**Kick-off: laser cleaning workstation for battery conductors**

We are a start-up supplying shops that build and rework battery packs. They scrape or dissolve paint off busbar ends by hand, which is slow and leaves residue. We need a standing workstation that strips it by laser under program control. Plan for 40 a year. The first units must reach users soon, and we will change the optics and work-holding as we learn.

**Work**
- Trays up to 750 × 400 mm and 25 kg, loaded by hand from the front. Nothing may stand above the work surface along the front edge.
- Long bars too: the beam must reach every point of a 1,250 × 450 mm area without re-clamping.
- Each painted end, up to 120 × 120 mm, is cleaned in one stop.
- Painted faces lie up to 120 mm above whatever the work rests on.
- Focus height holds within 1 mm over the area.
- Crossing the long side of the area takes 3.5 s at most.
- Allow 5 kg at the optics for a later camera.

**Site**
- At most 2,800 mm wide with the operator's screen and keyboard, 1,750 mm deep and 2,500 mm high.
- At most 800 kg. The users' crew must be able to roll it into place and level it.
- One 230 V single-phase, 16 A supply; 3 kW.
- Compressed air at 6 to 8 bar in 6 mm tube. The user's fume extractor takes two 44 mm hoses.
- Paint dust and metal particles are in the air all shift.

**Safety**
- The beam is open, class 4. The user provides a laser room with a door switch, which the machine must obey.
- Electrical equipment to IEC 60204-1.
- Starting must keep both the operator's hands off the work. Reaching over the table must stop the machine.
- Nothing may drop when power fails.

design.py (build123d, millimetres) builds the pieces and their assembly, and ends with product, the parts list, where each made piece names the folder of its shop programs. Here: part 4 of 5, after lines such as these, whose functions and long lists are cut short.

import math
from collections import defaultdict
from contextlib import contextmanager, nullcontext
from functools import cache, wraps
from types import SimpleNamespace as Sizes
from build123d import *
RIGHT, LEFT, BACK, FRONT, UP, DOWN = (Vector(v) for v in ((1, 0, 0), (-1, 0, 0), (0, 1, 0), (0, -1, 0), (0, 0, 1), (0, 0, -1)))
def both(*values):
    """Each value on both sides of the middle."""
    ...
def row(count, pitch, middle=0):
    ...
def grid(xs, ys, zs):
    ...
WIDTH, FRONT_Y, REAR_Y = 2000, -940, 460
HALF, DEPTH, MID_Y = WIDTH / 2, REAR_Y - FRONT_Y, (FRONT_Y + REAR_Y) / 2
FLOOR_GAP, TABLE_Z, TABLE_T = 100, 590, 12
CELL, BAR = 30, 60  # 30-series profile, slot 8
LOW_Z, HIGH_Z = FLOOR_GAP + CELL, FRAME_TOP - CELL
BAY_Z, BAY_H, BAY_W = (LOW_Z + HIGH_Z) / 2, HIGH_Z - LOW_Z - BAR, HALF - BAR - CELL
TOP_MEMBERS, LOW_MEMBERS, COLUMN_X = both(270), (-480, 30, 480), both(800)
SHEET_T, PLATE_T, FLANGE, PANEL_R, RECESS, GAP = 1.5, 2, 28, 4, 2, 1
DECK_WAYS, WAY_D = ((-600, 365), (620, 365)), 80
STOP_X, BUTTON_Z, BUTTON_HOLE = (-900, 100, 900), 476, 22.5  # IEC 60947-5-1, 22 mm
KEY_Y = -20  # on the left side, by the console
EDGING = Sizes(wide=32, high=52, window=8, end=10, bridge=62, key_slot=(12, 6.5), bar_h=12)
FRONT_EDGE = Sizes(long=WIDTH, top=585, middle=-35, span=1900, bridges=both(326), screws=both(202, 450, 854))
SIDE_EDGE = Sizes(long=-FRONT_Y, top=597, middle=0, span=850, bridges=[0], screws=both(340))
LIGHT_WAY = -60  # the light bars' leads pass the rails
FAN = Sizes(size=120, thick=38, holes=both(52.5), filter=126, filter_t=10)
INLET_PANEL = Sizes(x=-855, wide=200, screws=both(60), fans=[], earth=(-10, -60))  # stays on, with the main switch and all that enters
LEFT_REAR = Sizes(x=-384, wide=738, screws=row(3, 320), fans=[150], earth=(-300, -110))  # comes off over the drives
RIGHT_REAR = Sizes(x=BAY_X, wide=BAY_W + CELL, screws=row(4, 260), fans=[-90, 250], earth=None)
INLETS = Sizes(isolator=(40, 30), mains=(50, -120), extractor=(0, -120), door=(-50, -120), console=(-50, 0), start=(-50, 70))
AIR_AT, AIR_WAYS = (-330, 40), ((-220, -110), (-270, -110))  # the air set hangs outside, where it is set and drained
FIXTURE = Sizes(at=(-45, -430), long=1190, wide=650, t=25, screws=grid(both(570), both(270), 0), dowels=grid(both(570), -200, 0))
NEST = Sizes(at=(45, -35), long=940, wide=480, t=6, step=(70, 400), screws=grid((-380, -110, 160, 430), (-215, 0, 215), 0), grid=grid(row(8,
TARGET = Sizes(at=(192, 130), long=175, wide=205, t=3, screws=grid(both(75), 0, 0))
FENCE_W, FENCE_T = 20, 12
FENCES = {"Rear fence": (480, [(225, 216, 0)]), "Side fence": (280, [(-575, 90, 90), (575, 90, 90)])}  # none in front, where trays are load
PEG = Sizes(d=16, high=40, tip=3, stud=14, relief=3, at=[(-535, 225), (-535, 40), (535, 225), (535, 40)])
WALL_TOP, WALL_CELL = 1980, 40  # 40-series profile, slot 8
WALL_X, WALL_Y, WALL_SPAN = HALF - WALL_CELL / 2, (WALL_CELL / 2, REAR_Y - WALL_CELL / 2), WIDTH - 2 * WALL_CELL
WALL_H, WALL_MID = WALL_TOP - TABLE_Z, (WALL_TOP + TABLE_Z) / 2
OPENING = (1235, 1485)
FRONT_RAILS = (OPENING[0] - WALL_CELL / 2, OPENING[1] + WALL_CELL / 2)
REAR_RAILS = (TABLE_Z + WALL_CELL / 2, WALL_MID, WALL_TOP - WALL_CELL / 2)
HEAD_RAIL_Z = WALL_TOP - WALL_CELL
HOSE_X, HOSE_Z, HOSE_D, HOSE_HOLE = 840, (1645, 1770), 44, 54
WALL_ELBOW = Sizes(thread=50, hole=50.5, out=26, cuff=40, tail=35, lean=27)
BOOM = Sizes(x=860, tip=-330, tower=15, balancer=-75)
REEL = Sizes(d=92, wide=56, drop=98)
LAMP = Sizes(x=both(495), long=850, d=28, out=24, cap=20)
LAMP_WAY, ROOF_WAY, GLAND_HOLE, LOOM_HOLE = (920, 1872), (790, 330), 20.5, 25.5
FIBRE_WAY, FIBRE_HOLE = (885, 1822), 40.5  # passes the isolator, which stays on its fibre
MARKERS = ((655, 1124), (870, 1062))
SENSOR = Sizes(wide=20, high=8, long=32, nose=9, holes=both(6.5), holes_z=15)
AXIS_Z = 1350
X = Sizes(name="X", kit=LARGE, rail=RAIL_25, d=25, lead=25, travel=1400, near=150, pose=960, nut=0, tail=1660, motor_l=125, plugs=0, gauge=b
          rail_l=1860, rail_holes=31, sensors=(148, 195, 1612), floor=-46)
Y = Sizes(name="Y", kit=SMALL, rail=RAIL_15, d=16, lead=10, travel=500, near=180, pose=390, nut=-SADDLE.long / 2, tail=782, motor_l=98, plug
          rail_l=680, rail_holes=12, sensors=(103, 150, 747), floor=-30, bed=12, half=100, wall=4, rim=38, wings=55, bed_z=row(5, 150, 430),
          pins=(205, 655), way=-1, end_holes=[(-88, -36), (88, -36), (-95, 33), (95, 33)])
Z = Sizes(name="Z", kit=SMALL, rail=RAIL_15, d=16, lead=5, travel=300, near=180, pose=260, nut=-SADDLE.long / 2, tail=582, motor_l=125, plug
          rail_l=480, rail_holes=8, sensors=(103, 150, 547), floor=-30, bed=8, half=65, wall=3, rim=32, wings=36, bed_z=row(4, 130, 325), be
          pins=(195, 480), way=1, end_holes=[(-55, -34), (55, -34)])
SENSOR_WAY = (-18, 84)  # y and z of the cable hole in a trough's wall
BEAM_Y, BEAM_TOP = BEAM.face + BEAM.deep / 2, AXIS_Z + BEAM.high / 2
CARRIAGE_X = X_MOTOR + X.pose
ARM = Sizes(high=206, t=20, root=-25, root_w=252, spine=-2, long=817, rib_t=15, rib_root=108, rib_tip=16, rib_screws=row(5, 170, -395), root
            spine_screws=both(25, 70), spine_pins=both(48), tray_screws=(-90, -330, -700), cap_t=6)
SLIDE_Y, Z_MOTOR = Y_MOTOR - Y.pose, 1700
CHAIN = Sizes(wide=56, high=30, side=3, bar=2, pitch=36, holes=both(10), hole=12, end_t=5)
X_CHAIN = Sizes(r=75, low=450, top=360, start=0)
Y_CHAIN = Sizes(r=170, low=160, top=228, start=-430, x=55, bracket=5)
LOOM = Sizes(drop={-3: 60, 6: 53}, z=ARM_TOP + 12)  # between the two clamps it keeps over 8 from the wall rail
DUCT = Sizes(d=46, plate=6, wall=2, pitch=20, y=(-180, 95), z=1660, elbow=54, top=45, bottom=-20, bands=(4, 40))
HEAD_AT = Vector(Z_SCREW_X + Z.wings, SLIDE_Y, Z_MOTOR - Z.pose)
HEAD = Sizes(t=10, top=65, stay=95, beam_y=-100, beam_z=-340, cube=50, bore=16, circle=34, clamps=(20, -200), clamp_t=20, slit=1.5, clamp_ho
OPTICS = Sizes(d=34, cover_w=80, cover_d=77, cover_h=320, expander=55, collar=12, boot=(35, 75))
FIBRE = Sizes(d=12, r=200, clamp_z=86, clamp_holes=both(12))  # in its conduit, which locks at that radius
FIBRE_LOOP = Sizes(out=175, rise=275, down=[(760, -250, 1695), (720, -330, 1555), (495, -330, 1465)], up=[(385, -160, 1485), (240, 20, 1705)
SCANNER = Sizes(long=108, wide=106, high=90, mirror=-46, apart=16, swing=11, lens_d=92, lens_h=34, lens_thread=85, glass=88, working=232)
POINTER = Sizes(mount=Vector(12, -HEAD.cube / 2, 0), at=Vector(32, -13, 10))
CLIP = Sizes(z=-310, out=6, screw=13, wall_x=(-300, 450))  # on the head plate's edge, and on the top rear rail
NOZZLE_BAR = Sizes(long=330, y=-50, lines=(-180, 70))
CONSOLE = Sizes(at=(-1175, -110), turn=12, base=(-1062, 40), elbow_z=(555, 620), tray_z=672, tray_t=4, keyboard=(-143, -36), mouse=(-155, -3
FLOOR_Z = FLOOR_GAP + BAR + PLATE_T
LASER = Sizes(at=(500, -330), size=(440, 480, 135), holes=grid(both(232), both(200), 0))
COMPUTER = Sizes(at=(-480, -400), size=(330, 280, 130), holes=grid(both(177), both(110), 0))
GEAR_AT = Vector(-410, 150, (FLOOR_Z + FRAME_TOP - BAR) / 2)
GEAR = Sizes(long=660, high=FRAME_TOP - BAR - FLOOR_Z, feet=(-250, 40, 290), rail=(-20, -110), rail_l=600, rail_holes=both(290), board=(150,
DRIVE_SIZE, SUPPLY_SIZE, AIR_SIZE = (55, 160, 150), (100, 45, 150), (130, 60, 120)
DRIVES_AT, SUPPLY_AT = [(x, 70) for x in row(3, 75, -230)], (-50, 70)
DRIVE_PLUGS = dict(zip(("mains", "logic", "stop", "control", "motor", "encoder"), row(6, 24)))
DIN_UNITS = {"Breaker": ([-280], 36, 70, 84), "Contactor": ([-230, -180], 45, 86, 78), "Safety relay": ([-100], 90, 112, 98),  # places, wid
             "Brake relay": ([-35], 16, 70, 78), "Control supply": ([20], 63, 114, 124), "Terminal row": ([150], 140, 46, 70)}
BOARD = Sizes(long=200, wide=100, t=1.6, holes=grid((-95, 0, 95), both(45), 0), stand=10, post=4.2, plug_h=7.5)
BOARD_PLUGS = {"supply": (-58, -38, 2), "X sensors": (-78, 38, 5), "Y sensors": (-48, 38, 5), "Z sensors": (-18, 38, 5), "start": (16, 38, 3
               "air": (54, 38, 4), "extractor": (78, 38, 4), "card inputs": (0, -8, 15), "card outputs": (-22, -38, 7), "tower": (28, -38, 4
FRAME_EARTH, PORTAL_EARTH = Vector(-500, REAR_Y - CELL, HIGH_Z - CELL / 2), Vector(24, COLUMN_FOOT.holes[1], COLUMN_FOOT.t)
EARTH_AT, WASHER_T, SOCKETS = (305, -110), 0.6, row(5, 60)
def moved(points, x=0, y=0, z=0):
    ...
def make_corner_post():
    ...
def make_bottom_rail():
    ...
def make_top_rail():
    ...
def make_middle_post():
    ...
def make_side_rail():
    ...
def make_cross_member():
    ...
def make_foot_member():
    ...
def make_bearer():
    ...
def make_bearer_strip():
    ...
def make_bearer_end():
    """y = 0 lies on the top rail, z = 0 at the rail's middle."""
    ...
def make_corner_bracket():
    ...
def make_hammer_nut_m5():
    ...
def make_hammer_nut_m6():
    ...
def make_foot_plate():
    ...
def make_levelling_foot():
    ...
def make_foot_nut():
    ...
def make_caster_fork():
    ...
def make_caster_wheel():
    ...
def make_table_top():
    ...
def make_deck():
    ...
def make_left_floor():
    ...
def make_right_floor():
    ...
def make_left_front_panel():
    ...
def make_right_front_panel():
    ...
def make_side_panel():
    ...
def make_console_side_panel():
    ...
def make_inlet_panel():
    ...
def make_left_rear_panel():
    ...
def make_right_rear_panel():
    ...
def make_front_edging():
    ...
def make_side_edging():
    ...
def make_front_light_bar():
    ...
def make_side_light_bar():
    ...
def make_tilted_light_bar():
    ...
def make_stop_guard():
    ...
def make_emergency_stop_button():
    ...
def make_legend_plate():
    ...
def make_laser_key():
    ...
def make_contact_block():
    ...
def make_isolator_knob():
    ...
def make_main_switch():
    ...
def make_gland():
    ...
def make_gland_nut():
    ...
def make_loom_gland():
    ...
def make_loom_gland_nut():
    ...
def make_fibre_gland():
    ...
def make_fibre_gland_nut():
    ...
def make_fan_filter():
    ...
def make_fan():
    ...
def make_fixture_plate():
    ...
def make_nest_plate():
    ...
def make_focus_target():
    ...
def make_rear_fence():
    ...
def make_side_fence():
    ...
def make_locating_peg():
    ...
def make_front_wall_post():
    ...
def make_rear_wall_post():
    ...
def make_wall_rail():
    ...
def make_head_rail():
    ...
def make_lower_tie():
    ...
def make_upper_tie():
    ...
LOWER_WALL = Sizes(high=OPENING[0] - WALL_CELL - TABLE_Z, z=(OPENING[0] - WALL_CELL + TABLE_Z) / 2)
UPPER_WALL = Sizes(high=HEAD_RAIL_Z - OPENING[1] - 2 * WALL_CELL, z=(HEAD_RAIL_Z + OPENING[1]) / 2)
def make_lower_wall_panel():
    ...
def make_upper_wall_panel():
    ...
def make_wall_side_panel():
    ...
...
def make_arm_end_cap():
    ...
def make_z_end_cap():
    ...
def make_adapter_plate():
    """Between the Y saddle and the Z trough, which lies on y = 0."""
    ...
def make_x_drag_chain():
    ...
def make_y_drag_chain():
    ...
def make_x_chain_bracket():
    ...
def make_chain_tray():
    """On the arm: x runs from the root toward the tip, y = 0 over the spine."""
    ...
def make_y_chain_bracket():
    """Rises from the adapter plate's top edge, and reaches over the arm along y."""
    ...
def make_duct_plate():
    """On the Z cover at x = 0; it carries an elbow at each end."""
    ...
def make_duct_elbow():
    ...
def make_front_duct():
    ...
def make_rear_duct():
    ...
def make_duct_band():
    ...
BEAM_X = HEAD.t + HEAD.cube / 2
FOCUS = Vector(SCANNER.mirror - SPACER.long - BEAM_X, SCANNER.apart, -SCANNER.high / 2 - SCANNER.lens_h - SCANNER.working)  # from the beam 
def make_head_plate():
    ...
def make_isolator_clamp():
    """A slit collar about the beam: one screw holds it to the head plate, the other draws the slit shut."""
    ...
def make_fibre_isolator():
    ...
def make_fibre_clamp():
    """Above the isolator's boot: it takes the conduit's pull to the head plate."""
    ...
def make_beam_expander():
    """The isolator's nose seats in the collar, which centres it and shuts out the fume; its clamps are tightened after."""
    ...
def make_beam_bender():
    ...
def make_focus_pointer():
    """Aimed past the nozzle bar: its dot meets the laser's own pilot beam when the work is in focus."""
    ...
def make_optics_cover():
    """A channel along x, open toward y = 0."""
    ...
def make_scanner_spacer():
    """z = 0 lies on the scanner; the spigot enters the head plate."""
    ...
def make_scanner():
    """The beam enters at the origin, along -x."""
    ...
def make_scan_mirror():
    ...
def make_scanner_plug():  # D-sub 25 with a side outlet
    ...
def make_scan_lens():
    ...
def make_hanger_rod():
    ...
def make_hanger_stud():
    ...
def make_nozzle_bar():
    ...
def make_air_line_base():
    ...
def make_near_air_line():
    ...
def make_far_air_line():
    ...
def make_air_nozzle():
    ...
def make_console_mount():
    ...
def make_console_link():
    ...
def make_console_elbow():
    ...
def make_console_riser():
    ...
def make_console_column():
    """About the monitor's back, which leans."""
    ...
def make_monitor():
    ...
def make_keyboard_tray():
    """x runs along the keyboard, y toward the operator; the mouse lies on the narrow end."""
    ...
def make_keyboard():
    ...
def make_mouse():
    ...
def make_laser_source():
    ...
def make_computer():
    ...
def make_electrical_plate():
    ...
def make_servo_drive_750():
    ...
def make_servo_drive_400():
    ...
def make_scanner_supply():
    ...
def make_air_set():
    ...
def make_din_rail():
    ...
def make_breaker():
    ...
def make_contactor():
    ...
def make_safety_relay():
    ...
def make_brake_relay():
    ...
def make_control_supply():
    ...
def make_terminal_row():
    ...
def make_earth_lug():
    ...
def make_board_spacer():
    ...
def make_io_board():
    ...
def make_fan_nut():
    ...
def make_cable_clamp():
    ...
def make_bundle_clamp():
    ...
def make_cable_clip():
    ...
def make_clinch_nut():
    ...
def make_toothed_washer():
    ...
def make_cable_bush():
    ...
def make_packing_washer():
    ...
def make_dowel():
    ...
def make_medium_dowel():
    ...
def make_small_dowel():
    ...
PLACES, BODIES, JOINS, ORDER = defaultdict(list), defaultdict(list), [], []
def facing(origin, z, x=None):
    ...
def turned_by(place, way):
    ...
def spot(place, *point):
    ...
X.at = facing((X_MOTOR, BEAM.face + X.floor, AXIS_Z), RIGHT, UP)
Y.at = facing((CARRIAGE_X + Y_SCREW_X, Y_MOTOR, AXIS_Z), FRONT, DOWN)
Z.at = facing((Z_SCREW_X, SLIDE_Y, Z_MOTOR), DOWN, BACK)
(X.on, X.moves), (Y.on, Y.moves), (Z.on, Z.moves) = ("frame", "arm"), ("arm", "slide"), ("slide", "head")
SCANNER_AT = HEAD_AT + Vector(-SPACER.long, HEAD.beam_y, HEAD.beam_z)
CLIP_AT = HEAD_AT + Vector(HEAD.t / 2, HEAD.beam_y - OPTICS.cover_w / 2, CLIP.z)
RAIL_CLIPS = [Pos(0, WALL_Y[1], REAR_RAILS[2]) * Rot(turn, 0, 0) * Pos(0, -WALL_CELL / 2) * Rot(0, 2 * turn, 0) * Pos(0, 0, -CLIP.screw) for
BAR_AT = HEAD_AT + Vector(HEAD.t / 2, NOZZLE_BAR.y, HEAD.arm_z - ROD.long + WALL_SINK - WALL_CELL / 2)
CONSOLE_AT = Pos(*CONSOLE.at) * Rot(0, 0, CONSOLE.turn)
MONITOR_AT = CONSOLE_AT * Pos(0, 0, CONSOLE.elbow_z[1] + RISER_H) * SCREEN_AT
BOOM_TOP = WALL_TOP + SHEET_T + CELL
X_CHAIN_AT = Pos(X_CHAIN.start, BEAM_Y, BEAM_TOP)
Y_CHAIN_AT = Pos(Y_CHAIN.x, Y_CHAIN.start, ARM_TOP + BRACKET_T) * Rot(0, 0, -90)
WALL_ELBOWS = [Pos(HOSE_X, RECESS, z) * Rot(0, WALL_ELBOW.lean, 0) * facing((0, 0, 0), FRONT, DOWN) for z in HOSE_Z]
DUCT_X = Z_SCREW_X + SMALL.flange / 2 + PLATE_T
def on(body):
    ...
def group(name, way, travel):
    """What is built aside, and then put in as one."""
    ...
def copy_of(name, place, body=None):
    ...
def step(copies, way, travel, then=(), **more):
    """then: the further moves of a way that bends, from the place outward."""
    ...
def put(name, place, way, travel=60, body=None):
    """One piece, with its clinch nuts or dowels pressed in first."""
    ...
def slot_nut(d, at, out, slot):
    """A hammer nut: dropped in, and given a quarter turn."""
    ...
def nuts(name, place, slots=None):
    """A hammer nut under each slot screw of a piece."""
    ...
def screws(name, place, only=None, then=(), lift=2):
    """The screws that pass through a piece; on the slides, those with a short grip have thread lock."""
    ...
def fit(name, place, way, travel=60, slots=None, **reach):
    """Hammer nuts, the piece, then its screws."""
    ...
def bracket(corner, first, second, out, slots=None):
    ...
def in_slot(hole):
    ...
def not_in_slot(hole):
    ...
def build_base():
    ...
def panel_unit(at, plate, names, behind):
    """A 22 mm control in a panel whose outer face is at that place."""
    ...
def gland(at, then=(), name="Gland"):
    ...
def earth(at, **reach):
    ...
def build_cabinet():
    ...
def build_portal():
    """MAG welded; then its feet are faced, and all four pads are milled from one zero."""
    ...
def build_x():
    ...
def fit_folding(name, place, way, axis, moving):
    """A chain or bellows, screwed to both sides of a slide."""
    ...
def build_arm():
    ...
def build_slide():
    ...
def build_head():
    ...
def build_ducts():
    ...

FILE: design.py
def build_wall():
    sides = [(-1, Rot(0, 0, 0)), (1, Rot(0, 0, 180))]
    posts = [(name, Pos(side * WALL_X, y, TABLE_Z) * turn) for side, turn in sides for name, y in zip(("Front wall post", "Rear wall post"), WALL_Y)]
    for side, _ in sides:
        fit("Lower tie", Pos(side * WALL_X, REAR_Y / 2, REAR_RAILS[0]), UP)
    for name, place in posts:
        put(name, place, UP)
    for side, _ in sides:
        put("Upper tie", Pos(side * WALL_X, REAR_Y / 2, REAR_RAILS[2]), UP)
        for y, inward in ((WALL_CELL, BACK), (REAR_Y - WALL_CELL, FRONT)):
            for z, free in ((TABLE_Z + WALL_CELL, UP), (WALL_TOP - WALL_CELL, DOWN)):
                bracket((side * WALL_X, y, z), inward, free, RIGHT * side * 60)
    for name, side, turn in (("Left bellows", -1, Rot(0, 180, 0)), ("Right bellows", 1, Rot(0, 0, 0))):
        fit_folding(name, Pos(CARRIAGE_X + side * ARM.root_w / 2, 0, sum(OPENING) / 2) * turn, UP, X, not_in_slot)
    for z in FRONT_RAILS:
        put("Wall rail", Pos(0, WALL_Y[0], z), FRONT)
    put("Head rail", Pos(0, WALL_Y[0], HEAD_RAIL_Z), UP, 100)
    for z in REAR_RAILS:
        put("Wall rail", Pos(0, WALL_Y[1], z), BACK)
    for name, place in posts:
        screws(name, place)
    fit("Bundle clamp", Pos(*DECK_WAYS[0], WALL_MID), FRONT, 30)
    for place in (Pos(x, 0) * at for at in RAIL_CLIPS for x in CLIP.wall_x):
        slot_nut(5, spot(place, 0, 0, CLIP.screw), turned_by(place, FRONT), RIGHT)
        fit("Cable clip", place, turned_by(place, FRONT))
    fit("Lower wall panel", Pos(0, RECESS, LOWER_WALL.z), FRONT, then=[BACK * 60, LEFT * 1900], lift=100)
    fit("Upper wall panel", Pos(0, RECESS, UPPER_WALL.z), FRONT, then=[BACK * 500], lift=170)
    gland(facing((LAMP_WAY[0], RECESS, LAMP_WAY[1]), FRONT, UP))
    gland(facing((FIBRE_WAY[0], RECESS, FIBRE_WAY[1]), FRONT, UP), name="Fibre gland")
    for place in WALL_ELBOWS:
        put("Wall elbow", place, FRONT, 45)
        put("Wall elbow nut", place * Pos(0, 0, -SHEET_T), BACK)
    for x, z in MARKERS:
        JOINS.append([put("Marker magnet", facing((x, RECESS, z), FRONT), FRONT), "Lower wall panel-1", "magnet"])
    for x in LAMP.x:
        tube = Pos(x, 0, REAR_RAILS[2])
        holders = [tube * Rot(0, turn, 0) * Pos(LAMP.long / 2, 0) for turn in (0, 180)]
        for place in holders:
            nuts("Lamp holder", place)
        step([copy_of("Lamp tube", tube), *(copy_of("Lamp holder", place) for place in holders)], FRONT, 40)
        for place in holders:
            screws("Lamp holder", place)
    boom, tower = Pos(BOOM.x, 0, BOOM_TOP - CELL / 2), Pos(BOOM.x, BOOM.tower, BOOM_TOP)
    nuts("Boom", boom)
    fit("Roof", Pos(0, REAR_Y / 2, WALL_TOP), UP)
    gland(Pos(*ROOF_WAY, WALL_TOP + SHEET_T), [BACK * 300])
    put("Boom", boom, UP)
    screws("Boom", boom)
    nuts("Tower base", tower)
    step([copy_of("Tower base", tower), *(copy_of(f"{colour} tier", tower * Pos(0, 0, 90 + k * TIER)) for k, colour in enumerate(("Green", "Amber", "Red")))], UP, 40)
    screws("Tower base", tower)
    fit("Fibre balancer", Pos(BOOM.x, BOOM.balancer, BOOM_TOP - CELL), DOWN)


def build_fixture():
    top = Pos(*FIXTURE.at, TABLE_Z + FIXTURE.t)
    fit("Fixture plate", top, UP)
    nest = top * Pos(*NEST.at, NEST.t)
    fit("Nest plate", nest, UP)
    fit("Focus target", nest * Pos(*TARGET.at, TARGET.t), UP)
    for name, (_, places) in FENCES.items():
        for x, y, turn in places:
            fit(name, top * Pos(x, y, FENCE_T) * Rot(0, 0, turn), UP)
    step([copy_of("Locating peg", top * Pos(*at)) for at in PEG.at], UP, 30)


def on_rear(panel, at, out=0):
    return Vector(panel.x + at[0], REAR_Y + out, BAY_Z + at[1])


def close_up():
    edges = [("Front", Pos(0, FRONT_Y, FRONT_EDGE.top))] + [("Side", Pos(side * HALF, FRONT_Y / 2, SIDE_EDGE.top) * Rot(0, 0, 90 * side)) for side in (-1, 1)]
    left, right = (Pos(side * HALF, MID_Y, BAY_Z) * Rot(0, 0, -90 * side) for side in (-1, 1))
    fit("Side panel", right, RIGHT)
    nuts("Console side panel", left)
    with group("side panel with controls", LEFT, 70):
        put("Console side panel", left, UP)
        panel_unit(facing((-HALF - SHEET_T, KEY_Y, BUTTON_Z), LEFT, FRONT), "Legend plate", ["Laser key"], "Contact block")
    screws("Console side panel", left)
    for side in (-1, 1):
        fit("Wall side panel", Pos(side * HALF, REAR_Y / 2, WALL_MID) * Rot(0, 0, -90 * side), RIGHT * side)
    for k, ((name, place), bar) in enumerate(zip(edges, ("Front light bar", "Side light bar", "Tilted light bar"))):
        nuts(f"{name} edging", place)
        with group(f"edging {k + 1}", turned_by(place, FRONT), 40):
            put(f"{name} edging", place, UP)
            put(bar, place * Pos(0, -EDGING.wide / 2, -SHEET_T), DOWN)
            screws(f"{name} edging", place, not_in_slot)
        screws(f"{name} edging", place, in_slot, then=[DOWN * 37, turned_by(place, FRONT) * 60])
    for name, side in (("Lower back panel", -1), ("Upper back panel", 1)):
        fit(name, Pos(0, REAR_Y, WALL_MID + side * WALL_H / 4), BACK)
    for z in HOSE_Z:
        put("Grommet", facing((HOSE_X, REAR_Y, z), BACK), BACK, 20)
    for name, panel in (("Inlet panel", INLET_PANEL), ("Left rear panel", LEFT_REAR), ("Right rear panel", RIGHT_REAR)):
        place = Pos(panel.x, REAR_Y, BAY_Z)
        nuts(name, place)
        with group(name.lower() + " with fittings", BACK, 90):
            put(name, place, UP)
            for x in panel.fans:
                put("Fan", place * Pos(x, 0), FRONT)
                fit("Fan filter", place * Pos(x, SHEET_T), BACK)
                step([copy_of("Fan nut", place * facing(at + RIGHT * x, FRONT)) for at in grid(FAN.holes, -FAN.thick, FAN.holes)], FRONT, 15)
            if panel.earth:
                earth(Pos(on_rear(panel, panel.earth)) * Rot(180, 0, 0))
            if panel is INLET_PANEL:
                panel_unit(facing(on_rear(panel, INLETS.isolator, SHEET_T), BACK, LEFT), "Legend plate", ["Isolator knob"], "Main switch")
                for at in (INLETS.mains, INLETS.door, INLETS.extractor, INLETS.start):
                    gland(facing(on_rear(panel, at, SHEET_T), BACK))
                gland(facing(on_rear(panel, INLETS.console, SHEET_T), BACK), name="Loom gland")
            if panel is RIGHT_REAR:
                fit("Air set", Pos(on_rear(panel, AIR_AT, SHEET_T)), BACK)
                for at in AIR_WAYS:
                    gland(facing(on_rear(panel, at, SHEET_T), BACK))
        screws(name, place)


def build_console():
    c = CONSOLE
    mount, elbow = Pos(*c.base, HIGH_Z + CELL / 2), CONSOLE_AT * Pos(0, 0, c.elbow_z[1])
    link = facing((*c.at, c.elbow_z[1] - 18), UP, Vector(c.base) - Vector(c.at))
    nuts("Console mount", mount)
    step([copy_of("Console mount", mount), copy_of("Console link", link), copy_of("Console elbow", elbow), copy_of("Console riser", elbow), copy_of("Console column", MONITOR_AT)], LEFT, 60)
    screws("Console mount", mount)
    fit("Keyboard tray", CONSOLE_AT * Pos(0, 0, c.tray_z) * Rot(0, 0, 90), UP)
    put("Monitor", MONITOR_AT, turned_by(MONITOR_AT, LEFT))
    screws("Console column", MONITOR_AT)
    for name, at in (("Keyboard", c.keyboard), ("Mouse", c.mouse)):
        JOINS.append([put(name, CONSOLE_AT * Pos(*at, c.tray_z + c.tray_t), UP, 25), "Keyboard tray-1", "rests"])


def build():
    build_base()
    build_cabinet()
    build_fixture()
    build_portal()
    build_x()
    build_wall()
    with on("arm"):
        build_arm()
    with on("slide"):
        build_slide()
    with on("head"):
        build_head()
    with on("slide"):
        build_ducts()
    close_up()
    build_console()


# ======== Cables and hoses
CABLE, SIGNAL, POWER, EARTH, AIR_TUBE = "black rubber", "dark grey rubber", "#d9701e rubber", "#9ab82a rubber", "#8c90a8 plastic"


def run(body, *points):
    return [(body, Vector(p)) for p in points]


def laid(d, finish, *runs, radius=None):
    """A cable along straight runs, each corner rounded."""
    points = [p for r in runs for p in r]
    legs = [b[1] - a[1] for a, b in zip(points, points[1:])]
    room = [leg.length / (1.02 if k in (0, len(legs) - 1) else 2.04) for k, leg in enumerate(legs)]
    through = [[*points[0], legs[0].normalized()]]
    for k, (body, corner) in enumerate(points[1:-1]):
        into, out = legs[k].normalized(), legs[k + 1].normalized()
        back = min(room[k], room[k + 1], max(d, (radius or 4 * d) * math.tan(math.radians(into.get_angle(out)) / 2)))
        through += [[body, corner - into * back, into], [body, corner + out * back, out]] if back > 2 else [[body, corner, (into + out).normalized()]]
    return {"d": d, "finish": finish, "through": [*through, [*points[-1], legs[-1].normalized()]]}


def swept(d, finish, radius, *runs):
    """A cable along straight runs, with a true arc of that radius at each corner."""
    points = [p for r in runs for p in r]
    ways = [(b[1] - a[1]).normalized() for a, b in zip(points, points[1:])]
    through = [[*points[0], ways[0]]]
    for (body, corner), into, out in zip(points[1:], ways, ways[1:]):
        turn, inward = math.radians(into.get_angle(out)), (out - into * into.dot(out)).normalized()
        centre, count = corner - into * radius * math.tan(turn / 2) + inward * radius, math.ceil(turn / 0.3)
        for cos, sin in ((math.cos(turn * k / count), math.sin(turn * k / count)) for k in range(count + 1)):
            through.append([body, centre + (into * sin - inward * cos) * radius, into * cos + inward * sin])
    return {"d": d, "finish": finish, "through": [*through, [*points[-1], ways[-1]]]}


def hung(d, finish, start, end, *runs):
    """A hose or lead that hangs freely through the points."""
    points = [p for r in runs for p in r]
    ways = [start, *(((b[1] - a[1]).normalized() + (c[1] - b[1]).normalized()).normalized() for a, b, c in zip(points, points[1:], points[2:])), end]
    return {"d": d, "finish": finish, "through": [[*p, way] for p, way in zip(points, ways)]}


def joined(first, second):
    return first | {"through": first["through"] + second["through"][1:]}


def terminal(name, side, across=0, k=0):
    places, _, d, h = DIN_UNITS[name]
    return GEAR_AT + Vector(places[k] + across, d - 16, GEAR.rail[1] + side * (h / 2 - 7))


def drive_plug(k, plug):
    return GEAR_AT + Vector(DRIVES_AT[k][0], DRIVE_SIZE[1], DRIVES_AT[k][1] + DRIVE_PLUGS[plug])


def board_plug(name):
    x, y, _ = BOARD_PLUGS[name]
    return GEAR_AT + Vector(GEAR.board[0] - x, BOARD.stand + BOARD.t + BOARD.plug_h, GEAR.board[1] + y)


def unit_socket(unit, k, across=0):
    return Vector(unit.at[0] + SOCKETS[k] + across, unit.at[1] + unit.size[1] / 2 + 12, FLOOR_Z + unit.size[2] / 2)


def air_port(across, up=0):
    return on_rear(RIGHT_REAR, AIR_AT, SHEET_T + AIR_SIZE[1] - 10) + Vector(across, 0, up)


def out_to(point, y):
    return [point, Vector(point.X, y, point.Z)]


def patch(d, finish, a, b, y=350):
    """Between two terminals on the electrical plate."""
    return laid(d, finish, run("frame", *out_to(a, y), *out_to(b, y)[::-1]))


def forward(a, z):
    """From a terminal round the electrical plate's edge to the cabinet's front half."""
    return [*out_to(a, 365), (-25, 365, z), (-25, 60, z)]


def rising(a, k):
    """From a terminal up through the deck, in the k-th place of the bundle."""
    x, y = DECK_WAYS[0][0] + row(4, 12)[k % 4], DECK_WAYS[0][1] + row(4, 12)[k // 4]
    return [*out_to(a, y), (x, y, a.Z)], x, y


def chain_lane(chain, place, lane, fixed, moving):
    across, up = lane
    r, middle = chain.r - up, chain.r + CHAIN.high / 2
    points = [(fixed, 0, middle - r, RIGHT), (fixed, chain.low, middle - r, RIGHT), (moving, chain.low + r, middle, UP), (moving, chain.low, middle + r, LEFT), (moving, chain.low - chain.top, middle + r, LEFT)]
    return {"through": [[body, spot(place, x, across, z), turned_by(place, way)] for body, x, z, way in points]}


def onward(cable, body, *points):
    return joined(cable, laid(cable["d"], None, run(body, cable["through"][-1][1], *points)))


def to_carriage(d, finish, source, k, lane):
    """Through the deck and the X chain, and down in front of the carriage plate; gives the corners that follow the chain."""
    up, x, y = rising(source, k)
    chain = chain_lane(X_CHAIN, X_CHAIN_AT, lane, "frame", "arm")
    enter, leave = chain["through"][0][1], chain["through"][-1][1]
    cable = joined(laid(d, finish, run("frame", *up, (x, y, enter.Z), (-250, enter.Y, enter.Z), enter)), chain)
    return cable, [(Y_CHAIN.x + lane[0] - 20, leave.Y, leave.Z), (Y_CHAIN.x + lane[0], LOOM.drop[lane[1]], leave.Z)]


def to_slide(d, finish, source, k, lane):
    """On along the arm and through the Y chain; gives the corners that lead across to the Z motor."""
    cable, corners = to_carriage(d, finish, source, k, lane)
    chain = chain_lane(Y_CHAIN, Y_CHAIN_AT, lane, "arm", "slide")
    enter, leave = chain["through"][0][1], chain["through"][-1][1]
    cable = joined(onward(cable, "arm", *corners, *grid(enter.X, (corners[-1][1], -150), LOOM.z), enter + BACK * 100, enter), chain)
    y, z = leave.Y + 30, 1852 - 0.8 * lane[0] + lane[1]
    return cable, [(leave.X, y, leave.Z), (leave.X + 45, y, z), (165, y, z)]


def motor_plugs(a):
    return [spot(a.at * Rot(0, 0, a.plugs), a.kit.flange / 2 + PLUG_H, 0, z) for z in plug_places(a)]


def sensor_lead(a):
    """The last run of a slide's sensor cable, through the trough's wall."""
    y, z = SENSOR_WAY
    return [spot(a.at, a.way * x, *rest) for x, *rest in ((a.half + 26, y, z), (a.half - 12, y, z), (36, a.floor + 4, z), (5, a.floor + 4, z), (3, a.floor + 4, a.sensors[0] - SENSOR.nose))]


def axis_cables():
    power, encoder = motor_plugs(X)
    for k, (d, finish, plug, at) in enumerate(((8, POWER, "motor", power), (6, CABLE, "encoder", encoder))):
        up, x, y = rising(drive_plug(0, plug), k)
        outlet = at + Vector(0, -11, -PLUG_H / 2)
        yield laid(d, finish, run("frame", *up, (x, y, 1540), *grid(outlet.X - 20, outlet.Y - 40, (1540, outlet.Z)), outlet))
    up, x, y = rising(board_plug("X sensors"), 2)
    first = spot(X.at, SENSOR.wide / 2, X.floor + 4, X.sensors[0])
    yield laid(5, SIGNAL, run("frame", *up, (x, y, AXIS_Z + 64), (-970, y, AXIS_Z + 64), (-970, first.Y, AXIS_Z + 64), (first.X - 20, first.Y, AXIS_Z + 64), first))
    for k, (d, plug, at, lane) in enumerate(zip((7, 6), ("motor", "encoder"), motor_plugs(Y), ((11, -3), (19, -3)))):
        cable, corners = to_carriage(d, CABLE, drive_plug(1, plug), 3 + k, lane)
        yield onward(cable, "arm", *corners, (*corners[-1][:2], 1440), (at.X, at.Y, 1440), at)
    cable, corners = to_carriage(5, SIGNAL, board_plug("Y sensors"), 5, (21, 6))
    lead = sensor_lead(Y)
    yield onward(cable, "arm", *corners, *grid(corners[-1][0], (corners[-1][1], -50), LOOM.z), *lead)
    power, encoder = motor_plugs(Z)
    for d, source, k, lane, at in ((7, drive_plug(2, "motor"), 6, (3, -3), power), (6, drive_plug(2, "encoder"), 7, (15, 6), encoder), (4, terminal("Brake relay", 1, 4), 15, (3, 6), power + BACK * 7)):
        cable, corners = to_slide(d, CABLE, source, k, lane)
        yield onward(cable, "slide", *corners, *[(175, at.Y, 1845)] * (at is not encoder), (175, at.Y, at.Z), at)
    cable, corners = to_slide(5, CABLE, board_plug("Z sensors"), 8, (-10, -3))
    lead = sensor_lead(Z)
    yield onward(cable, "slide", *corners, (lead[0].X, lead[0].Y, corners[-1][2]), *lead)
    for a in (X, Y, Z):
        for k, z in enumerate(a.sensors[1:]):
            yield laid(3, SIGNAL, run(a.on, *(spot(a.at, (-1) ** k * x, a.floor + 4, along) for x, along in ((10, a.sensors[0] + 6), (17, a.sensors[0] + 18), (17, z - 10), (10, z + 2)))))


def head_cables():
    plug = SCANNER_AT + Vector(-22, SCANNER.apart - SCANNER.wide / 2 - 5, -26)
    fittings = [BAR_AT + Vector(WALL_CELL / 2 + 9, y - NOZZLE_BAR.y, 46) for y in NOZZLE_BAR.lines]
    supply, air = GEAR_AT + Vector(SUPPLY_AT[0] - 35, SUPPLY_SIZE[1], SUPPLY_AT[1] - 50), on_rear(RIGHT_REAR, AIR_WAYS[0])
    clip = moved(grid((18, 6, -6, -18), -CLIP.out, 0), *CLIP_AT)
    pointer, aim = HEAD_AT + Vector(BEAM_X, HEAD.beam_y, HEAD.beam_z) + POINTER.mount + POINTER.at, (FOCUS - POINTER.mount - POINTER.at).normalized()
    leads = [(7, CABLE, supply, (-21, -3), LEFT, [(385, -550, 1160), *clip, (250, -566, 1108), plug + RIGHT * 22, plug]),
             (6, AIR_TUBE, air, (-4, 6), DOWN, [(410, -560, 1135), (385, -595, 1060), fittings[0] + UP * 35, fittings[0]]),
             (4, CABLE, board_plug("pointer"), (-15, 6), aim, [(408, -535, 1162), pointer - aim * 20])]
    for k, (d, finish, source, lane, end, points) in enumerate(leads):
        cable, corners = to_slide(d, finish, source, 11 - k, lane)
        if source is air:
            cable = joined(patch(d, finish, air_port(55), air, REAR_Y + 90), cable)
        over = [(255, -350 - 8 * k, 1862), (335, -405 - 8 * k, 1805), (415, -450 - 8 * k, 1768 - 8 * k), (445 - 7 * k, -465 - 8 * k, 1700)]
        slack = moved([(420, -390, 1560), (415, -270, 1400), (412, -280, 1230), (405, -420, 1160)], 8 * k)  # a loop for Z's whole stroke
        yield joined(onward(cable, "slide", *corners), hung(d, finish, RIGHT, end, run("slide", corners[-1], *over), run("head", *slack, *points)))
    yield laid(6, AIR_TUBE, run("head", fittings[0] + Vector(0, 6, -10), fittings[1] + Vector(0, -6, -10)))
    # The fibre lies in an armoured conduit that can't bend tighter than its radius. A gland holds it in the wall and a clamp on the head;
    # the loop between them serves the whole travel, and the balancer's cord holds its lowest part up, above the arm.
    out, way = unit_socket(LASER, 4), Vector(FIBRE_WAY[0], RECESS, FIBRE_WAY[1])
    boot = HEAD_AT + Vector(BEAM_X, HEAD.beam_y, OPTICS.boot[1])
    inside = run("frame", out, (*DECK_WAYS[1], out.Z), (*DECK_WAYS[1], 800), *grid(way.X, DECK_WAYS[1][1], (1300, way.Z)))
    fibre = swept(FIBRE.d, CABLE, FIBRE.r + 5, inside, run("frame", way + FRONT * FIBRE_LOOP.out, *FIBRE_LOOP.down), run("head", *FIBRE_LOOP.up, boot + UP * FIBRE_LOOP.rise, boot))
    yield fibre
    _, sling, along = min(fibre["through"], key=lambda p: (p[1] - Vector(FIBRE_LOOP.sling)).length)
    top = (UP - along * along.Z).normalized() * (FIBRE.d / 2 + 0.75)
    side = along.cross(top)
    yield laid(1.5, CABLE, run("frame", (BOOM.x - REEL.d / 2, BOOM.balancer, BOOM_TOP - CELL - REEL.drop), sling + top))
    yield hung(1.5, CABLE, side.normalized(), side.normalized(), run("frame", *(sling + v for v in (top, side, -top, -side, top))))
    # Stretch hoses, which draw out to twice this length
    hoses = [([(440, -565, 1590)], [(590, -330, 1355), (700, -110, 1385), (775, -35, 1515)]), ([(455, -290, 1600)], [(590, -200, 1450), (690, -80, 1490), (762, -30, 1620)])]
    for y, elbow, (near, far) in zip(DUCT.y, WALL_ELBOWS, hoses):
        spigot, tail = (DUCT_X + DUCT.plate + DUCT.elbow + 10, SLIDE_Y + y, DUCT.z), spot(elbow, 0, 0, -WALL_ELBOW.tail)
        yield hung(HOSE_D, CABLE, RIGHT, turned_by(elbow, LEFT), run("slide", spigot, *near), run("frame", *far, spot(elbow, WALL_ELBOW.cuff, 0, WALL_ELBOW.out)))
        yield laid(HOSE_D, CABLE, run("frame", *out_to(tail, REAR_Y + 40)))

def cabinet_cables():
    inlet = {name: on_rear(INLET_PANEL, at) for name, at in vars(INLETS).items()}
    switch, mains = inlet["isolator"] + FRONT * 64, inlet["mains"]
    yield laid(9, CABLE, run("frame", (mains.X, REAR_Y + 90, 5), mains + BACK * 90, mains + FRONT * 48, switch + Vector(0, 16, -28)))
    yield laid(7, CABLE, run("frame", *out_to(switch, 355), *out_to(terminal("Breaker", 1), 355)[::-1]))
    yield laid(4, EARTH, run("frame", *out_to(switch + Vector(15, 0, -18), 340), *out_to(terminal("Terminal row", -1, 64), 340)[::-1]))
    yield patch(4, EARTH, terminal("Terminal row", 1, 64), GEAR_AT + Vector(EARTH_AT[0] + 14, 6, EARTH_AT[1]), 230)
    for across, panel in ((56, INLET_PANEL), (48, LEFT_REAR)):
        yield patch(4, EARTH, terminal("Terminal row", -1, across), on_rear(panel, panel.earth, -6) + RIGHT * 14, 400)
    yield patch(4, EARTH, terminal("Terminal row", 1, 56), FRAME_EARTH + Vector(14, -6, 0), 400)
    up, x, y = rising(terminal("Terminal row", 1, 48), 14)
    lug = PORTAL_EARTH + Vector(COLUMN_X[0] + 14, BEAM_Y, TABLE_Z + 6)
    yield laid(4, EARTH, run("frame", *up, (x, y, lug.Z + 40), lug + UP * 40, lug))
    yield patch(6, SIGNAL, board_plug("extractor"), inlet["extractor"] + BACK * 60, 395)
    yield patch(6, CABLE, terminal("Breaker", -1), terminal("Terminal row", -1, -62), 300)
    yield patch(6, CABLE, terminal("Terminal row", -1, -50), terminal("Contactor", -1), 310)
    yield patch(6, CABLE, terminal("Contactor", 1), terminal("Contactor", -1, k=1), 270)
    yield patch(5, CABLE, terminal("Terminal row", -1, -38), terminal("Control supply", -1), 290)
    yield patch(5, CABLE, terminal("Contactor", 1, 16, k=1), GEAR_AT + Vector(SUPPLY_AT[0], SUPPLY_SIZE[1], SUPPLY_AT[1] - 55), 330)
    yield patch(4, SIGNAL, terminal("Control supply", 1, 15), terminal("Terminal row", 1, 0), 290)
    yield patch(4, SIGNAL, terminal("Control supply", 1, -15), terminal("Safety relay", 1, 40), 290)
    yield patch(4, SIGNAL, terminal("Terminal row", 1, 12), board_plug("supply"), 240)
    lead = on_rear(RIGHT_REAR, AIR_WAYS[1])
    yield joined(patch(6, SIGNAL, board_plug("air"), lead, 400), patch(6, SIGNAL, lead, air_port(35, 10), REAR_Y + 80))
    yield laid(6, AIR_TUBE, run("frame", *out_to(air_port(-59), REAR_Y + 100)))
    # Stop circuit and brake
    for k in range(2):
        yield patch(4, SIGNAL, terminal("Safety relay", -1, 8 * k - 40), terminal("Contactor", -1, 14, k), 285)
    for k in range(3):
        yield patch(6, CABLE, terminal("Contactor", 1, 11 * k - 16, k=1), drive_plug(k, "mains"))
        yield patch(4, CABLE, terminal("Terminal row", 1, 7 * k - 64), drive_plug(k, "logic"), 340)
        yield patch(5, SIGNAL, terminal("Safety relay", 1, 8 * k - 40), drive_plug(k, "stop"), 335)
    yield patch(4, SIGNAL, terminal("Safety relay", 1, 30), board_plug("relay"), 320)
    yield patch(8, SIGNAL, terminal("Safety relay", -1, -22), inlet["door"] + BACK * 60, 385)  # the door switch, and the start box's stop and reset
    yield patch(5, SIGNAL, board_plug("start"), inlet["start"] + BACK * 60, 410)
    yield patch(4, SIGNAL, terminal("Safety relay", -1, 34), terminal("Brake relay", -1, -4), 285)
    yield patch(4, SIGNAL, terminal("Terminal row", -1, -6), terminal("Brake relay", -1, 4), 280)
    yield patch(4, SIGNAL, drive_plug(2, "control") + RIGHT * 6, terminal("Brake relay", 1, -4), 330)
    to_floor = [*((6, drive_plug(k, "control"), unit_socket(COMPUTER, k)) for k in range(3)), (7, board_plug("card inputs"), unit_socket(COMPUTER, 3, -9)), (5, board_plug("card outputs"), unit_socket(COMPUTER, 3, 9)),
                (5, GEAR_AT + Vector(SUPPLY_AT[0] + 35, SUPPLY_SIZE[1], SUPPLY_AT[1] - 50), unit_socket(COMPUTER, 2, 11)), (7, terminal("Terminal row", 1, -36), unit_socket(COMPUTER, 4, -9)),
                (4, terminal("Terminal row", 1, 18), unit_socket(COMPUTER, 0, 11)), (8, terminal("Terminal row", 1, -24), unit_socket(LASER, 0)), (4, terminal("Safety relay", 1, 0), unit_socket(LASER, 1))]
    for k, (d, source, socket_at) in enumerate(to_floor):
        yield laid(d, CABLE, run("frame", *forward(source, 320 + 10 * k), *out_to(socket_at, 20)[::-1]))
    yield laid(6, SIGNAL, run("frame", *out_to(unit_socket(COMPUTER, 4, 9), -20), *out_to(unit_socket(LASER, 2), -20)[::-1]))
    block_y = FRONT_Y + RECESS + SHEET_T + 48
    blocks = [[[Vector(x + s, block_y, BUTTON_Z), *grid(x + s, block_y + 50, (BUTTON_Z, 420))] for s in both(8)] for x in STOP_X]  # down, to pass under the bearers
    yield laid(5, SIGNAL, run("frame", *forward(terminal("Safety relay", 1, -12), 420), *blocks[0][0][::-1]))
    for a, b in zip(blocks, blocks[1:]):
        yield laid(5, SIGNAL, run("frame", *a[1], *b[0][::-1]))
    yield laid(4, SIGNAL, run("frame", *forward(terminal("Safety relay", 1, 20), 405), (-900, KEY_Y, 400), *grid((-900, 48 - HALF), KEY_Y, BUTTON_Z)))
    under = SHEET_T + EDGING.bar_h
    bars = [[(LIGHT_WAY, -700, HIGH_Z), (LIGHT_WAY, FRONT_Y - 20, HIGH_Z), (LIGHT_WAY, FRONT_Y - 20, FRONT_EDGE.top - under)]]
    bars += [[(s * 880, MID_Y, 425), (s * 880, MID_Y, HIGH_Z), (s * (HALF + 20), MID_Y, HIGH_Z), (s * (HALF + 20), MID_Y, SIDE_EDGE.top - under)] for s in (-1, 1)]
    for k, points in enumerate(bars):
        yield laid(4, SIGNAL, run("frame", *forward(terminal("Safety relay", -1, 8 * k), 436 - 5 * k), *points))
    for k, x in enumerate(panel.x + x for panel in (LEFT_REAR, RIGHT_REAR) for x in panel.fans):
        yield patch(5, SIGNAL, terminal("Terminal row", -1, 6 + 8 * k), Vector(x - 55, REAR_Y - FAN.thick, BAY_Z - 38), 385)
    # Lamps and signal tower
    (gx, gz), lamp_z, end = LAMP_WAY, REAR_RAILS[2], LAMP.long / 2 + LAMP.cap
    lamp_run, tower_run = ([spot(at, x, -CLIP.out, 0) for x in (-450, 600)] for at in RAIL_CLIPS)
    up, x, y = rising(terminal("Terminal row", 1, 24), 12)
    yield laid(6, CABLE, run("frame", *up, (x, y, 1920), *lamp_run, (gx, y, 1920), (gx, 90, gz), (gx, -48, gz), (LAMP.x[1] + end - 10, -LAMP.out - 4, lamp_z - 16)))
    yield laid(9, CABLE, run("frame", *grid(both(LAMP.x[1] - end), -LAMP.out, lamp_z)))
    up, x, y = rising(board_plug("tower"), 13)
    yield laid(6, CABLE, run("frame", *up, (x, y, 1890), *tower_run, (*ROOF_WAY, 1890), (*ROOF_WAY, BOOM_TOP + 22), (BOOM.x, BOOM.tower + 9, BOOM_TOP + 22)))
    # Console: video, USB and 24 V in one sleeve
    way, hub = inlet["console"], spot(MONITOR_AT, 0, 70, -95)
    yield laid(10, CABLE, run("frame", *out_to(unit_socket(COMPUTER, 0, -11), -150), (way.X, -100, way.Z), way + BACK * 70, (-HALF - 30, REAR_Y + 70, way.Z + 80), (-HALF - 40, 170, 520), (-1125, 70, 600),
                             spot(MONITOR_AT, 75, 70, -235), spot(MONITOR_AT, 45, 70, -95), hub))
    keys, mouse = (spot(CONSOLE_AT, x + reach, y, CONSOLE.tray_z + 15) for (x, y), reach in ((CONSOLE.keyboard, 75), (CONSOLE.mouse, 55)))
    keys = keys + turned_by(CONSOLE_AT, FRONT) * 40
    for k, at in enumerate((keys, mouse)):
        yield laid(3, CABLE, run("frame", at, at + turned_by(CONSOLE_AT, RIGHT) * 30, *(spot(MONITOR_AT, -20, -80 - 30 * k, z) for z in (-175, -148))))


def cables():
    return [*axis_cables(), *head_cables(), *cabinet_cables()]


def slide_range(a):
    return [a.near - a.pose, a.near + a.travel - a.pose]


def thrust(a, torque):
    """Newtons at the nut from newton metres at the motor, through a screw of 90% efficiency."""
    return round(0.9 * 2000 * math.pi * torque / a.lead, -1)


def fume_way(y, path):
    """From a duct's mouth to its elbow's hose spigot."""
    elbow = Vector(DUCT_X + DUCT.plate + DUCT.elbow / 2, SLIDE_Y + y, DUCT.z)
    return {"of": "air", "bar": 0, "in": elbow + Vector(path[-1][0] - path[0][0], 0, path[-1][1] - DUCT.z), "out": elbow + RIGHT * (DUCT.elbow / 2 + 5), "bore": 30}


if __name__ == "__main__":
    build()
    assembly = Compound(children=[
        *[at * make_corner_post() for at in PLACES["Corner post"]],  # Corner post
        *[at * make_bottom_rail() for at in PLACES["Bottom rail"]],  # Bottom rail
        *[at * make_top_rail() for at in PLACES["Top rail"]],  # Top rail
        *[at * make_middle_post() for at in PLACES["Middle post"]],  # Middle post
        *[at * make_side_rail() for at in PLACES["Side rail"]],  # Side rail
        *[at * make_cross_member() for at in PLACES["Cross member"]],  # Cross member
        PLACES["Foot member"][0] * make_foot_member(),  # Foot member-1
        *[at * make_bearer() for at in PLACES["Bearer"]],  # Bearer
        *[at * make_bearer_strip() for at in PLACES["Bearer strip"]],  # Bearer strip
        *[at * make_bearer_end() for at in PLACES["Bearer end"]],  # Bearer end
        *[at * make_corner_bracket() for at in PLACES["Corner bracket"]],  # Corner bracket
        *[at * make_hammer_nut_m5() for at in PLACES["Hammer nut M5"]],  # Hammer nut M5
        *[at * make_hammer_nut_m6() for at in PLACES["Hammer nut M6"]],  # Hammer nut M6
        *[at * make_foot_plate() for at in PLACES["Foot plate"]],  # Foot plate
        *[at * make_levelling_foot() for at in PLACES["Levelling foot"]],  # Levelling foot
        *[at * make_foot_nut() for at in PLACES["Foot nut"]],  # Foot nut
        *[at * make_caster_fork() for at in PLACES["Caster fork"]],  # Caster fork
        *[at * make_caster_wheel() for at in PLACES["Caster wheel"]],  # Caster wheel
        PLACES["Table top"][0] * make_table_top(),  # Table top-1
        PLACES["Deck"][0] * make_deck(),  # Deck-1
        PLACES["Left floor"][0] * make_left_floor(),  # Left floor-1
        PLACES["Right floor"][0] * make_right_floor(),  # Right floor-1
        PLACES["Left front panel"][0] * make_left_front_panel(),  # Left front panel-1
        PLACES["Right front panel"][0] * make_right_front_panel(),  # Right front panel-1
        PLACES["Side panel"][0] * make_side_panel(),  # Side panel-1
        PLACES["Console side panel"][0] * make_console_side_panel(),  # Console side panel-1
        PLACES["Inlet panel"][0] * make_inlet_panel(),  # Inlet panel-1
        PLACES["Left rear panel"][0] * make_left_rear_panel(),  # Left rear panel-1
        PLACES["Right rear panel"][0] * make_right_rear_panel(),  # Right rear panel-1
        PLACES["Front edging"][0] * make_front_edging(),  # Front edging-1
        *[at * make_side_edging() for at in PLACES["Side edging"]],  # Side edging
        PLACES["Front light bar"][0] * make_front_light_bar(),  # Front light bar-1
        PLACES["Side light bar"][0] * make_side_light_bar(),  # Side light bar-1
        PLACES["Tilted light bar"][0] * make_tilted_light_bar(),  # Tilted light bar-1
        *[at * make_stop_guard() for at in PLACES["Stop guard"]],  # Stop guard
        *[at * make_emergency_stop_button() for at in PLACES["Emergency stop button"]],  # Emergency stop button
        *[at * make_legend_plate() for at in PLACES["Legend plate"]],  # Legend plate
        PLACES["Laser key"][0] * make_laser_key(),  # Laser key-1
        *[at * make_contact_block() for at in PLACES["Contact block"]],  # Contact block
        PLACES["Isolator knob"][0] * make_isolator_knob(),  # Isolator knob-1
        PLACES["Main switch"][0] * make_main_switch(),  # Main switch-1
        *[at * make_gland() for at in PLACES["Gland"]],  # Gland
        *[at * make_gland_nut() for at in PLACES["Gland nut"]],  # Gland nut
        PLACES["Loom gland"][0] * make_loom_gland(),  # Loom gland-1
        PLACES["Loom gland nut"][0] * make_loom_gland_nut(),  # Loom gland nut-1
        PLACES["Fibre gland"][0] * make_fibre_gland(),  # Fibre gland-1
        PLACES["Fibre gland nut"][0] * make_fibre_gland_nut(),  # Fibre gland nut-1
        *[at * make_fan_filter() for at in PLACES["Fan filter"]],  # Fan filter
        *[at * make_fan() for at in PLACES["Fan"]],  # Fan
        PLACES["Fixture plate"][0] * make_fixture_plate(),  # Fixture plate-1
        PLACES["Nest plate"][0] * make_nest_plate(),  # Nest plate-1
        PLACES["Focus target"][0] * make_focus_target(),  # Focus target-1
        PLACES["Rear fence"][0] * make_rear_fence(),  # Rear fence-1
        *[at * make_side_fence() for at in PLACES["Side fence"]],  # Side fence
        *[at * make_locating_peg() for at in PLACES["Locating peg"]],  # Locating peg
        *[at * make_front_wall_post() for at in PLACES["Front wall post"]],  # Front wall post
        *[at * make_rear_wall_post() for at in PLACES["Rear wall post"]],  # Rear wall post
        *[at * make_wall_rail() for at in PLACES["Wall rail"]],  # Wall rail
        PLACES["Head rail"][0] * make_head_rail(),  # Head rail-1
        *[at * make_lower_tie() for at in PLACES["Lower tie"]],  # Lower tie
        *[at * make_upper_tie() for at in PLACES["Upper tie"]],  # Upper tie
        PLACES["Lower wall panel"][0] * make_lower_wall_panel(),  # Lower wall panel-1
        PLACES["Upper wall panel"][0] * make_upper_wall_panel(),  # Upper wall panel-1
        *[at * make_wall_side_panel() for at in PLACES["Wall side panel"]],  # Wall side panel
        PLACES["Lower back panel"][0] * make_lower_back_panel(),  # Lower back panel-1
        PLACES["Upper back panel"][0] * make_upper_back_panel(),  # Upper back panel-1
        PLACES["Roof"][0] * make_roof(),  # Roof-1
        *[at * make_grommet() for at in PLACES["Grommet"]],  # Grommet
        *[at * make_wall_elbow() for at in PLACES["Wall elbow"]],  # Wall elbow
        *[at * make_wall_elbow_nut() for at in PLACES["Wall elbow nut"]],  # Wall elbow nut
        *[at * make_deck_grommet() for at in PLACES["Deck grommet"]],  # Deck grommet
        PLACES["Boom"][0] * make_boom(),  # Boom-1
        PLACES["Tower base"][0] * make_tower_base(),  # Tower base-1
        PLACES["Green tier"][0] * make_green_tier(),  # Green tier-1
        PLACES["Amber tier"][0] * make_amber_tier(),  # Amber tier-1
        PLACES["Red tier"][0] * make_red_tier(),  # Red tier-1
        PLACES["Fibre balancer"][0] * make_fibre_balancer(),  # Fibre balancer-1
        *[at * make_lamp_tube() for at in PLACES["Lamp tube"]],  # Lamp tube
        *[at * make_lamp_holder() for at in PLACES["Lamp holder"]],  # Lamp holder
        *[at * make_marker_magnet() for at in PLACES["Marker magnet"]],  # Marker magnet
        PLACES["Left bellows"][0] * make_left_bellows(),  # Left bellows-1
        PLACES["Right bellows"][0] * make_right_bellows(),  # Right bellows-1
        PLACES["Beam"][0] * make_beam(),  # Beam-1
        *[at * make_beam_bulkhead() for at in PLACES["Beam bulkhead"]],  # Beam bulkhead
        *[at * make_column() for at in PLACES["Column"]],  # Column
        *[at * make_column_foot() for at in PLACES["Column foot"]],  # Column foot
        *[at * make_rail_riser() for at in PLACES["Rail riser"]],  # Rail riser
        *[at * make_rail_pad() for at in PLACES["Rail pad"]],  # Rail pad
        PLACES["Motor pad"][0] * make_motor_pad(),  # Motor pad-1
        PLACES["Tail pad"][0] * make_tail_pad(),  # Tail pad-1
        *[at * make_x_rail() for at in PLACES["X rail"]],  # X rail
        *[at * make_y_rail() for at in PLACES["Y rail"]],  # Y rail
        *[at * make_z_rail() for at in PLACES["Z rail"]],  # Z rail
        *[at * make_x_guide_block() for at in PLACES["X guide block"]],  # X guide block
        *[at * make_y_guide_block() for at in PLACES["Y guide block"]],  # Y guide block
        *[at * make_z_guide_block() for at in PLACES["Z guide block"]],  # Z guide block
        PLACES["X motor"][0] * make_x_motor(),  # X motor-1
        PLACES["X motor rotor"][0] * make_x_motor_rotor(),  # X motor rotor-1
        PLACES["Y motor"][0] * make_y_motor(),  # Y motor-1
        PLACES["Y motor rotor"][0] * make_y_motor_rotor(),  # Y motor rotor-1
        PLACES["Z motor"][0] * make_z_motor(),  # Z motor-1
        PLACES["Z motor rotor"][0] * make_z_motor_rotor(),  # Z motor rotor-1
        PLACES["X ball screw"][0] * make_x_ball_screw(),  # X ball screw-1
        PLACES["X ball nut"][0] * make_x_ball_nut(),  # X ball nut-1
        PLACES["Y ball screw"][0] * make_y_ball_screw(),  # Y ball screw-1
        PLACES["Y ball nut"][0] * make_y_ball_nut(),  # Y ball nut-1
        PLACES["Z ball screw"][0] * make_z_ball_screw(),  # Z ball screw-1
        PLACES["Z ball nut"][0] * make_z_ball_nut(),  # Z ball nut-1
        PLACES["Large coupling"][0] * make_large_coupling(),  # Large coupling-1
        *[at * make_small_coupling() for at in PLACES["Small coupling"]],  # Small coupling
        *[at * make_large_thrust_bearing_inner() for at in PLACES["Large thrust bearing inner"]],  # Large thrust bearing inner
        *[at * make_large_thrust_bearing_outer() for at in PLACES["Large thrust bearing outer"]],  # Large thrust bearing outer
        *[at * make_small_thrust_bearing_inner() for at in PLACES["Small thrust bearing inner"]],  # Small thrust bearing inner
        *[at * make_small_thrust_bearing_outer() for at in PLACES["Small thrust bearing outer"]],  # Small thrust bearing outer
        PLACES["Large tail bearing inner"][0] * make_large_tail_bearing_inner(),  # Large tail bearing inner-1
        PLACES["Large tail bearing outer"][0] * make_large_tail_bearing_outer(),  # Large tail bearing outer-1
        *[at * make_small_tail_bearing_inner() for at in PLACES["Small tail bearing inner"]],  # Small tail bearing inner
        *[at * make_small_tail_bearing_outer() for at in PLACES["Small tail bearing outer"]],  # Small tail bearing outer
        PLACES["Large locknut"][0] * make_large_locknut(),  # Large locknut-1
        *[at * make_small_locknut() for at in PLACES["Small locknut"]],  # Small locknut
        PLACES["Large circlip"][0] * make_large_circlip(),  # Large circlip-1
        *[at * make_small_circlip() for at in PLACES["Small circlip"]],  # Small circlip
        PLACES["Large bearing housing"][0] * make_large_bearing_housing(),  # Large bearing housing-1
        *[at * make_small_bearing_housing() for at in PLACES["Small bearing housing"]],  # Small bearing housing
        PLACES["Large bearing cap"][0] * make_large_bearing_cap(),  # Large bearing cap-1
        *[at * make_small_bearing_cap() for at in PLACES["Small bearing cap"]],  # Small bearing cap
        PLACES["Large tail support"][0] * make_large_tail_support(),  # Large tail support-1
        *[at * make_small_tail_support() for at in PLACES["Small tail support"]],  # Small tail support
        *[at * make_large_buffer() for at in PLACES["Large buffer"]],  # Large buffer
        *[at * make_small_buffer() for at in PLACES["Small buffer"]],  # Small buffer
        *[at * make_limit_sensor() for at in PLACES["Limit sensor"]],  # Limit sensor
        PLACES["Nut housing"][0] * make_nut_housing(),  # Nut housing-1
        PLACES["Carriage plate"][0] * make_carriage_plate(),  # Carriage plate-1
        *[at * make_carriage_web() for at in PLACES["Carriage web"]],  # Carriage web
        PLACES["Root plate"][0] * make_root_plate(),  # Root plate-1
        PLACES["Arm spine"][0] * make_arm_spine(),  # Arm spine-1
        *[at * make_arm_rib() for at in PLACES["Arm rib"]],  # Arm rib
        PLACES["Y trough"][0] * make_y_trough(),  # Y trough-1
        PLACES["Z trough"][0] * make_z_trough(),  # Z trough-1
        PLACES["Y saddle"][0] * make_y_saddle(),  # Y saddle-1
        PLACES["Z saddle"][0] * make_z_saddle(),  # Z saddle-1
        PLACES["Y cover"][0] * make_y_cover(),  # Y cover-1
        PLACES["Z cover"][0] * make_z_cover(),  # Z cover-1
        PLACES["Arm end cap"][0] * make_arm_end_cap(),  # Arm end cap-1
        PLACES["Z end cap"][0] * make_z_end_cap(),  # Z end cap-1
        PLACES["Adapter plate"][0] * make_adapter_plate(),  # Adapter plate-1
        PLACES["X drag chain"][0] * make_x_drag_chain(),  # X drag chain-1
        PLACES["Y drag chain"][0] * make_y_drag_chain(),  # Y drag chain-1
        PLACES["X chain bracket"][0] * make_x_chain_bracket(),  # X chain bracket-1
        PLACES["Chain tray"][0] * make_chain_tray(),  # Chain tray-1
        PLACES["Y chain bracket"][0] * make_y_chain_bracket(),  # Y chain bracket-1
        PLACES["Duct plate"][0] * make_duct_plate(),  # Duct plate-1
        *[at * make_duct_elbow() for at in PLACES["Duct elbow"]],  # Duct elbow
        PLACES["Front duct"][0] * make_front_duct(),  # Front duct-1
        PLACES["Rear duct"][0] * make_rear_duct(),  # Rear duct-1
        *[at * make_duct_band() for at in PLACES["Duct band"]],  # Duct band
        PLACES["Head plate"][0] * make_head_plate(),  # Head plate-1
        *[at * make_isolator_clamp() for at in PLACES["Isolator clamp"]],  # Isolator clamp
        PLACES["Fibre isolator"][0] * make_fibre_isolator(),  # Fibre isolator-1
        PLACES["Fibre clamp"][0] * make_fibre_clamp(),  # Fibre clamp-1
        PLACES["Beam expander"][0] * make_beam_expander(),  # Beam expander-1
        PLACES["Beam bender"][0] * make_beam_bender(),  # Beam bender-1
        PLACES["Focus pointer"][0] * make_focus_pointer(),  # Focus pointer-1
        PLACES["Optics cover"][0] * make_optics_cover(),  # Optics cover-1
        PLACES["Scanner spacer"][0] * make_scanner_spacer(),  # Scanner spacer-1
        PLACES["Scanner"][0] * make_scanner(),  # Scanner-1
        *[at * make_scan_mirror() for at in PLACES["Scan mirror"]],  # Scan mirror
        PLACES["Scanner plug"][0] * make_scanner_plug(),  # Scanner plug-1
        PLACES["Scan lens"][0] * make_scan_lens(),  # Scan lens-1
        *[at * make_hanger_rod() for at in PLACES["Hanger rod"]],  # Hanger rod
        *[at * make_hanger_stud() for at in PLACES["Hanger stud with thread lock"]],  # Hanger stud with thread lock
        PLACES["Nozzle bar"][0] * make_nozzle_bar(),  # Nozzle bar-1
        *[at * make_air_line_base() for at in PLACES["Air line base"]],  # Air line base
        PLACES["Near air line"][0] * make_near_air_line(),  # Near air line-1
        PLACES["Far air line"][0] * make_far_air_line(),  # Far air line-1
        *[at * make_air_nozzle() for at in PLACES["Air nozzle"]],  # Air nozzle
        PLACES["Console mount"][0] * make_console_mount(),  # Console mount-1
        PLACES["Console link"][0] * make_console_link(),  # Console link-1
        PLACES["Console elbow"][0] * make_console_elbow(),  # Console elbow-1
        PLACES["Console riser"][0] * make_console_riser(),  # Console riser-1
        PLACES["Console column"][0] * make_console_column(),  # Console column-1
        PLACES["Monitor"][0] * make_monitor(),  # Monitor-1
        PLACES["Keyboard tray"][0] * make_keyboard_tray(),  # Keyboard tray-1
        PLACES["Keyboard"][0] * make_keyboard(),  # Keyboard-1
        PLACES["Mouse"][0] * make_mouse(),  # Mouse-1
        PLACES["Laser source"][0] * make_laser_source(),  # Laser source-1
        PLACES["Computer"][0] * make_computer(),  # Computer-1
        PLACES["Electrical plate"][0] * make_electrical_plate(),  # Electrical plate-1
        PLACES["Servo drive 750"][0] * make_servo_drive_750(),  # Servo drive 750-1
        *[at * make_servo_drive_400() for at in PLACES["Servo drive 400"]],  # Servo drive 400
        PLACES["Scanner supply"][0] * make_scanner_supply(),  # Scanner supply-1
        PLACES["Air set"][0] * make_air_set(),  # Air set-1
        PLACES["DIN rail"][0] * make_din_rail(),  # DIN rail-1
        PLACES["Breaker"][0] * make_breaker(),  # Breaker-1
        *[at * make_contactor() for at in PLACES["Contactor"]],  # Contactor
        PLACES["Safety relay"][0] * make_safety_relay(),  # Safety relay-1
        PLACES["Brake relay"][0] * make_brake_relay(),  # Brake relay-1
        PLACES["Control supply"][0] * make_control_supply(),  # Control supply-1
        PLACES["Terminal row"][0] * make_terminal_row(),  # Terminal row-1
        *[at * make_earth_lug() for at in PLACES["Earth lug"]],  # Earth lug
        *[at * make_board_spacer() for at in PLACES["Board spacer"]],  # Board spacer
        PLACES["IO board"][0] * make_io_board(),  # IO board-1
        *[at * make_fan_nut() for at in PLACES["Fan nut"]],  # Fan nut
        *[at * make_cable_clamp() for at in PLACES["Cable clamp"]],  # Cable clamp
        PLACES["Bundle clamp"][0] * make_bundle_clamp(),  # Bundle clamp-1
        *[at * make_cable_clip() for at in PLACES["Cable clip"]],  # Cable clip
        *[at * make_clinch_nut() for at in PLACES["Clinch nut"]],  # Clinch nut
        *[at * make_toothed_washer() for at in PLACES["Toothed washer"]],  # Toothed washer
        *[at * make_cable_bush() for at in PLACES["Cable bush"]],  # Cable bush
        *[at * make_packing_washer() for at in PLACES["Packing washer"]],  # Packing washer
        *[at * make_dowel() for at in PLACES["Dowel"]],  # Dowel
        *[at * make_medium_dowel() for at in PLACES["Medium dowel"]],  # Medium dowel
        *[at * make_small_dowel() for at in PLACES["Small dowel"]],  # Small dowel
